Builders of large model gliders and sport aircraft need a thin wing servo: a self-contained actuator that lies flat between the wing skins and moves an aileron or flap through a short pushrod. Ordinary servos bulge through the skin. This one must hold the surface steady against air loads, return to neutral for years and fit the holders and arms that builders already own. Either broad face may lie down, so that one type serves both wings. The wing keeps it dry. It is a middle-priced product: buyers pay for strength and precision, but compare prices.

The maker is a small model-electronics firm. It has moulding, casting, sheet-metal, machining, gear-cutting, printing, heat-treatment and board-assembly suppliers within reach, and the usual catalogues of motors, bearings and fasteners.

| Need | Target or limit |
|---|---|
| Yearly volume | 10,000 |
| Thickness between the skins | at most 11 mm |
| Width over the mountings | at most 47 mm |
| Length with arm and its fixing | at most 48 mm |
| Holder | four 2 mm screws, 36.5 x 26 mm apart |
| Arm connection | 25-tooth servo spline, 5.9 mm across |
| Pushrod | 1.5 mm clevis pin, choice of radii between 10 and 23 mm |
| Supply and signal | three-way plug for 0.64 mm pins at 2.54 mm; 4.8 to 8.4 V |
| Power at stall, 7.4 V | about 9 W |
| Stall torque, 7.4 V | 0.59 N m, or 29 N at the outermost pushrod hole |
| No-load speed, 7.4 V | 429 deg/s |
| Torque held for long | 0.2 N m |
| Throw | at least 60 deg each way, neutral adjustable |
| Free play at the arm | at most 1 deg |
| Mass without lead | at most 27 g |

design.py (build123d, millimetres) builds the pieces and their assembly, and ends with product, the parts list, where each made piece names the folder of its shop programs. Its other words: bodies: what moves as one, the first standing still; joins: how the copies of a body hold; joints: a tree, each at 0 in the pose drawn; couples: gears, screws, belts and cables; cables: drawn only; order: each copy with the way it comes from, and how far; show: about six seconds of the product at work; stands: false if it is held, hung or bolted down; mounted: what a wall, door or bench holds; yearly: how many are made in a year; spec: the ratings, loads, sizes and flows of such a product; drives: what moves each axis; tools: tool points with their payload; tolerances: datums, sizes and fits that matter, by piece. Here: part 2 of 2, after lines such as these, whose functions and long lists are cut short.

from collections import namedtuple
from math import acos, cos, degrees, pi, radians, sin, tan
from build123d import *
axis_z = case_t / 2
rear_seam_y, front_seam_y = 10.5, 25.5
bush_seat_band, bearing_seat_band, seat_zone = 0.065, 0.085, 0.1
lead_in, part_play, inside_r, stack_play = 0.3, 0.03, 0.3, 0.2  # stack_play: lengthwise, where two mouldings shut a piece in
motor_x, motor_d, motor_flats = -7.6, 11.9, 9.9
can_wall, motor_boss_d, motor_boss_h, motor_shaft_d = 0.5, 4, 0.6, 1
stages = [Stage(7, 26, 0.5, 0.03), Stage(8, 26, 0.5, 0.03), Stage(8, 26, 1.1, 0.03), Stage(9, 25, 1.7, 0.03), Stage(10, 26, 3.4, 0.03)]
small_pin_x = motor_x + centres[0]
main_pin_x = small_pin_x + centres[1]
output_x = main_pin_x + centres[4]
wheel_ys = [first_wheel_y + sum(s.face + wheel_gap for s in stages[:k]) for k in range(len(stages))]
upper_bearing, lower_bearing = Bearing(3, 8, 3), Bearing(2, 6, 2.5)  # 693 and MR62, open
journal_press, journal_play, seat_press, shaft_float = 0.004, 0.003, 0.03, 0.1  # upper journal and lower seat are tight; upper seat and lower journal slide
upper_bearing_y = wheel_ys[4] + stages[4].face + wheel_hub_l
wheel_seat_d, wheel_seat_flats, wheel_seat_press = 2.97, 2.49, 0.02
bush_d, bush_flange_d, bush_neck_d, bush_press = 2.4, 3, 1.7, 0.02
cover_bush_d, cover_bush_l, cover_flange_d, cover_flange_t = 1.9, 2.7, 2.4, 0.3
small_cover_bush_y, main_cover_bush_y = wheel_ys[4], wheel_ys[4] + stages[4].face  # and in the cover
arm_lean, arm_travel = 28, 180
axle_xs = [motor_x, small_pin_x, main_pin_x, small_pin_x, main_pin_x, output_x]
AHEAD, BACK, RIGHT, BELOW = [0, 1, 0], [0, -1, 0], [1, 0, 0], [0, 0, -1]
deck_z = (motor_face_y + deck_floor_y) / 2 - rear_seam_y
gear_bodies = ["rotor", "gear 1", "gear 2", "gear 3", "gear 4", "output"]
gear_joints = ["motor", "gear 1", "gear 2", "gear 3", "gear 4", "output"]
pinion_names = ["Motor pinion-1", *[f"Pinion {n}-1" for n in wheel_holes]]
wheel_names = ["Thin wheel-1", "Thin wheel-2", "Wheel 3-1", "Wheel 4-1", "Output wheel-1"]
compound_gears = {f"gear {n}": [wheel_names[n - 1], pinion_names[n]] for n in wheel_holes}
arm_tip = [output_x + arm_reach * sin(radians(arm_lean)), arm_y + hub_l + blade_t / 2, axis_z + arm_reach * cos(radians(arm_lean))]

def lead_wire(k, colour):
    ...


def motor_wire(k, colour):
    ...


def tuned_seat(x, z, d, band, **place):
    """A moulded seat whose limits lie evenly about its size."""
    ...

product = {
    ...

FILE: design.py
    "joints": [
        {"name": "output", "type": "hinge", "on": "case", "moves": "output", "at": [output_x, upper_bearing_y, axis_z], "axis": AHEAD,
         "range": [-arm_travel / 2 - arm_lean, arm_travel / 2 - arm_lean]},
        *[{"name": gear_joints[k], "type": "hinge", "on": "case", "moves": gear_bodies[k], "at": [axle_xs[k], wheel_ys[k], axis_z], "axis": AHEAD} for k in reversed(range(5))],
    ],
    "couples": [
        {"follows": gear_joints[k], "drive": gear_joints[k + 1], "ratio": -stages[k].wheel / stages[k].pinion, "between": [pinion_names[k], wheel_names[k]]}
        for k in reversed(range(5))
    ],
    "drives": [{"joint": "output", "by": ["Motor can-1", "Motor rotor-1"], "rated": 0.2, "peak": 0.59, "speed": 429, "brake": False}],
    "tools": [{"on": "Arm-1", "at": arm_tip, "payload_kg": 2.9}],
    # Supply, 4.8 to 8.4 V and 1.4 A at stall: receiver, plug, red and black lead wires, main board J1. The yellow wire brings the pulse.
    # Motor: MOSFET H-bridge Q1 to Q4 (10 A), J2, two motor wires. Without a pulse the controller U1 turns the bridge off; there is no brake or stop button.
    # Overload: U1 reads the motor's current on the shunt R7, cuts it back to the rated 0.45 A after 2 s of stall, and turns the bridge off above 2 A.
    # 3.3 V, 25 mA: regulator U2 feeds U1 and, by the board header J3, the angle sensor. U1 reads the angle all round by I2C;
    # the neutral is taught over the yellow wire after assembly, so the magnet may stand at any angle.
    "cables": [
        *[lead_wire(k, colour) for k, colour in enumerate(("#151515", "#e0201c", "#f2e020"))],
        *[motor_wire(k, colour) for k, colour in enumerate(("red", "black"))],
    ],
    "order": [
        *[{"group": gear, "steps": [{"put": [pair[0]]}, {"put": [pair[1]], "from": AHEAD, "travel": 4}]} for gear, pair in compound_gears.items()],
        *[{"group": f"{size} axle", "steps": [{"put": [f"{size} bush-1"]}, {"put": [f"{size} pin-1"], "from": AHEAD, "travel": 5}]} for size in ("Small", "Main")],
        {"put": ["Middle case-1"]},
        *[{"put": [f"@{size} axle"], "from": AHEAD, "travel": 5} for size in ("Small", "Main")],
        {"put": ["Lower outer ring-1", "Lower inner ring-1"], "from": AHEAD, "travel": 5},
        {"group": "motor", "steps": [
            {"put": ["Motor can-1", "Motor brush cap-1", "Motor rotor-1"]},
            {"put": ["Motor pinion-1"], "from": AHEAD, "travel": 5},
            {"put": ["Insulating tape-1"], "from": RIGHT, "travel": 5},
        ]},
        {"put": ["@motor"], "from": BACK, "travel": 20},
        {"put": ["Motor screw-1"], "from": AHEAD, "travel": 5},
        *[{"put": [f"@{gear}"], "from": AHEAD, "travel": 14} for gear in compound_gears],
        {"group": "output", "steps": [
            {"put": ["Output shaft-1"]},
            {"put": ["Upper inner ring-1", "Upper outer ring-1"], "from": BACK, "travel": 17},
            {"put": ["Output wheel-1"], "from": BACK, "travel": 15},
        ]},
        {"put": ["@output"], "from": AHEAD, "travel": 18},
        {"group": "cover", "steps": [{"put": ["Gear case-1"]}, {"put": ["Small cover bush-1", "Main cover bush-1"], "from": BACK, "travel": 14}]},
        {"put": ["@cover"], "from": AHEAD, "travel": 18},
        {"group": "magnet", "steps": [{"put": ["Magnet holder-1"]}, {"put": ["Magnet-1"], "from": BACK, "travel": 4}]},
        {"put": ["@magnet"], "from": BACK, "travel": 24},
        # The header joins the boards into one stiff unit on the bench; the lands for motor and lead stay outside the middle case
        {"group": "boards", "steps": [
            {"put": ["Sensor board-1"]},
            {"put": ["Angle sensor-1"], "from": AHEAD, "travel": 3},
            {"put": ["Board header-1"], "from": BACK, "travel": 4},
            {"put": ["Main board-1"], "from": BELOW, "travel": 4},
        ]},
        {"put": ["@boards"], "from": BACK, "travel": 20},
        {"group": "rear", "steps": [{"put": ["Rear case-1"]}, {"put": ["Grommet-1"], "from": AHEAD, "travel": 14}]},
        {"put": ["@rear"], "from": BACK, "travel": 14},
        {"put": [f"Case screw-{n}" for n in range(1, 5)], "from": BACK, "travel": 32},
        {"put": ["Arm-1"], "from": AHEAD, "travel": 6},
        {"put": ["Arm screw-1"], "from": AHEAD, "travel": 8},
        # The contacts are crimped on last, as the plug cannot pass the grommet
        {"put": ["Plug-1", "Contact-1", "Contact-2", "Contact-3"], "from": BACK, "travel": 10},
    ],
    "show": [
        {"move": {"output": -arm_lean}, "seconds": 0.8},
        {"move": {"output": -arm_lean - 60}, "seconds": 1.2},
        {"move": {"output": -arm_lean + 60}, "seconds": 2},
        {"move": {"output": -arm_lean - 20}, "seconds": 1.2},
        {"move": {"output": 0}, "seconds": 0.8},
    ],
    # The seats of bushes and motor are placed from the bearing's seat
    "tolerances": {
        "Middle case": {"features": [
            tuned_seat(output_x, deck_z, lower_bearing.outside - seat_press, bearing_seat_band),
            tuned_seat(motor_x, deck_z, motor_boss_d + part_play, bearing_seat_band, position=seat_zone),
            *[tuned_seat(x, deck_z, bush_d - bush_press, bush_seat_band, position=seat_zone) for x in (small_pin_x, main_pin_x)],
        ]},
        "Gear case": {"features": [
            {"at": [output_x, 0, upper_bearing_y + upper_bearing.width / 2 - front_seam_y], "d": upper_bearing.outside, "size": [0, bearing_seat_band]},
            *[tuned_seat(x, y + cover_bush_l / 2 - front_seam_y, cover_bush_d - bush_press, bush_seat_band, position=seat_zone)
              for x, y in ((small_pin_x, small_cover_bush_y), (main_pin_x, main_cover_bush_y))],
        ]},
        "Output wheel": {"features": [{"at": [wheel_seat_d / 2, 0, stages[4].face / 2], "size": "H7"}]},
    },
    "stands": False,
    "mounted": ["Gear case-1", "Rear case-1"],
    "spec": {
        "grams": 24, "volts": 7.4, "watts": 9,
        "loads": [{"joint": "output", "newton_metres": 0.59}, {"on": "Arm-1", "newtons": 29, "way": [cos(radians(arm_lean)), 0, -sin(radians(arm_lean))], "at": arm_tip}],
    },
}
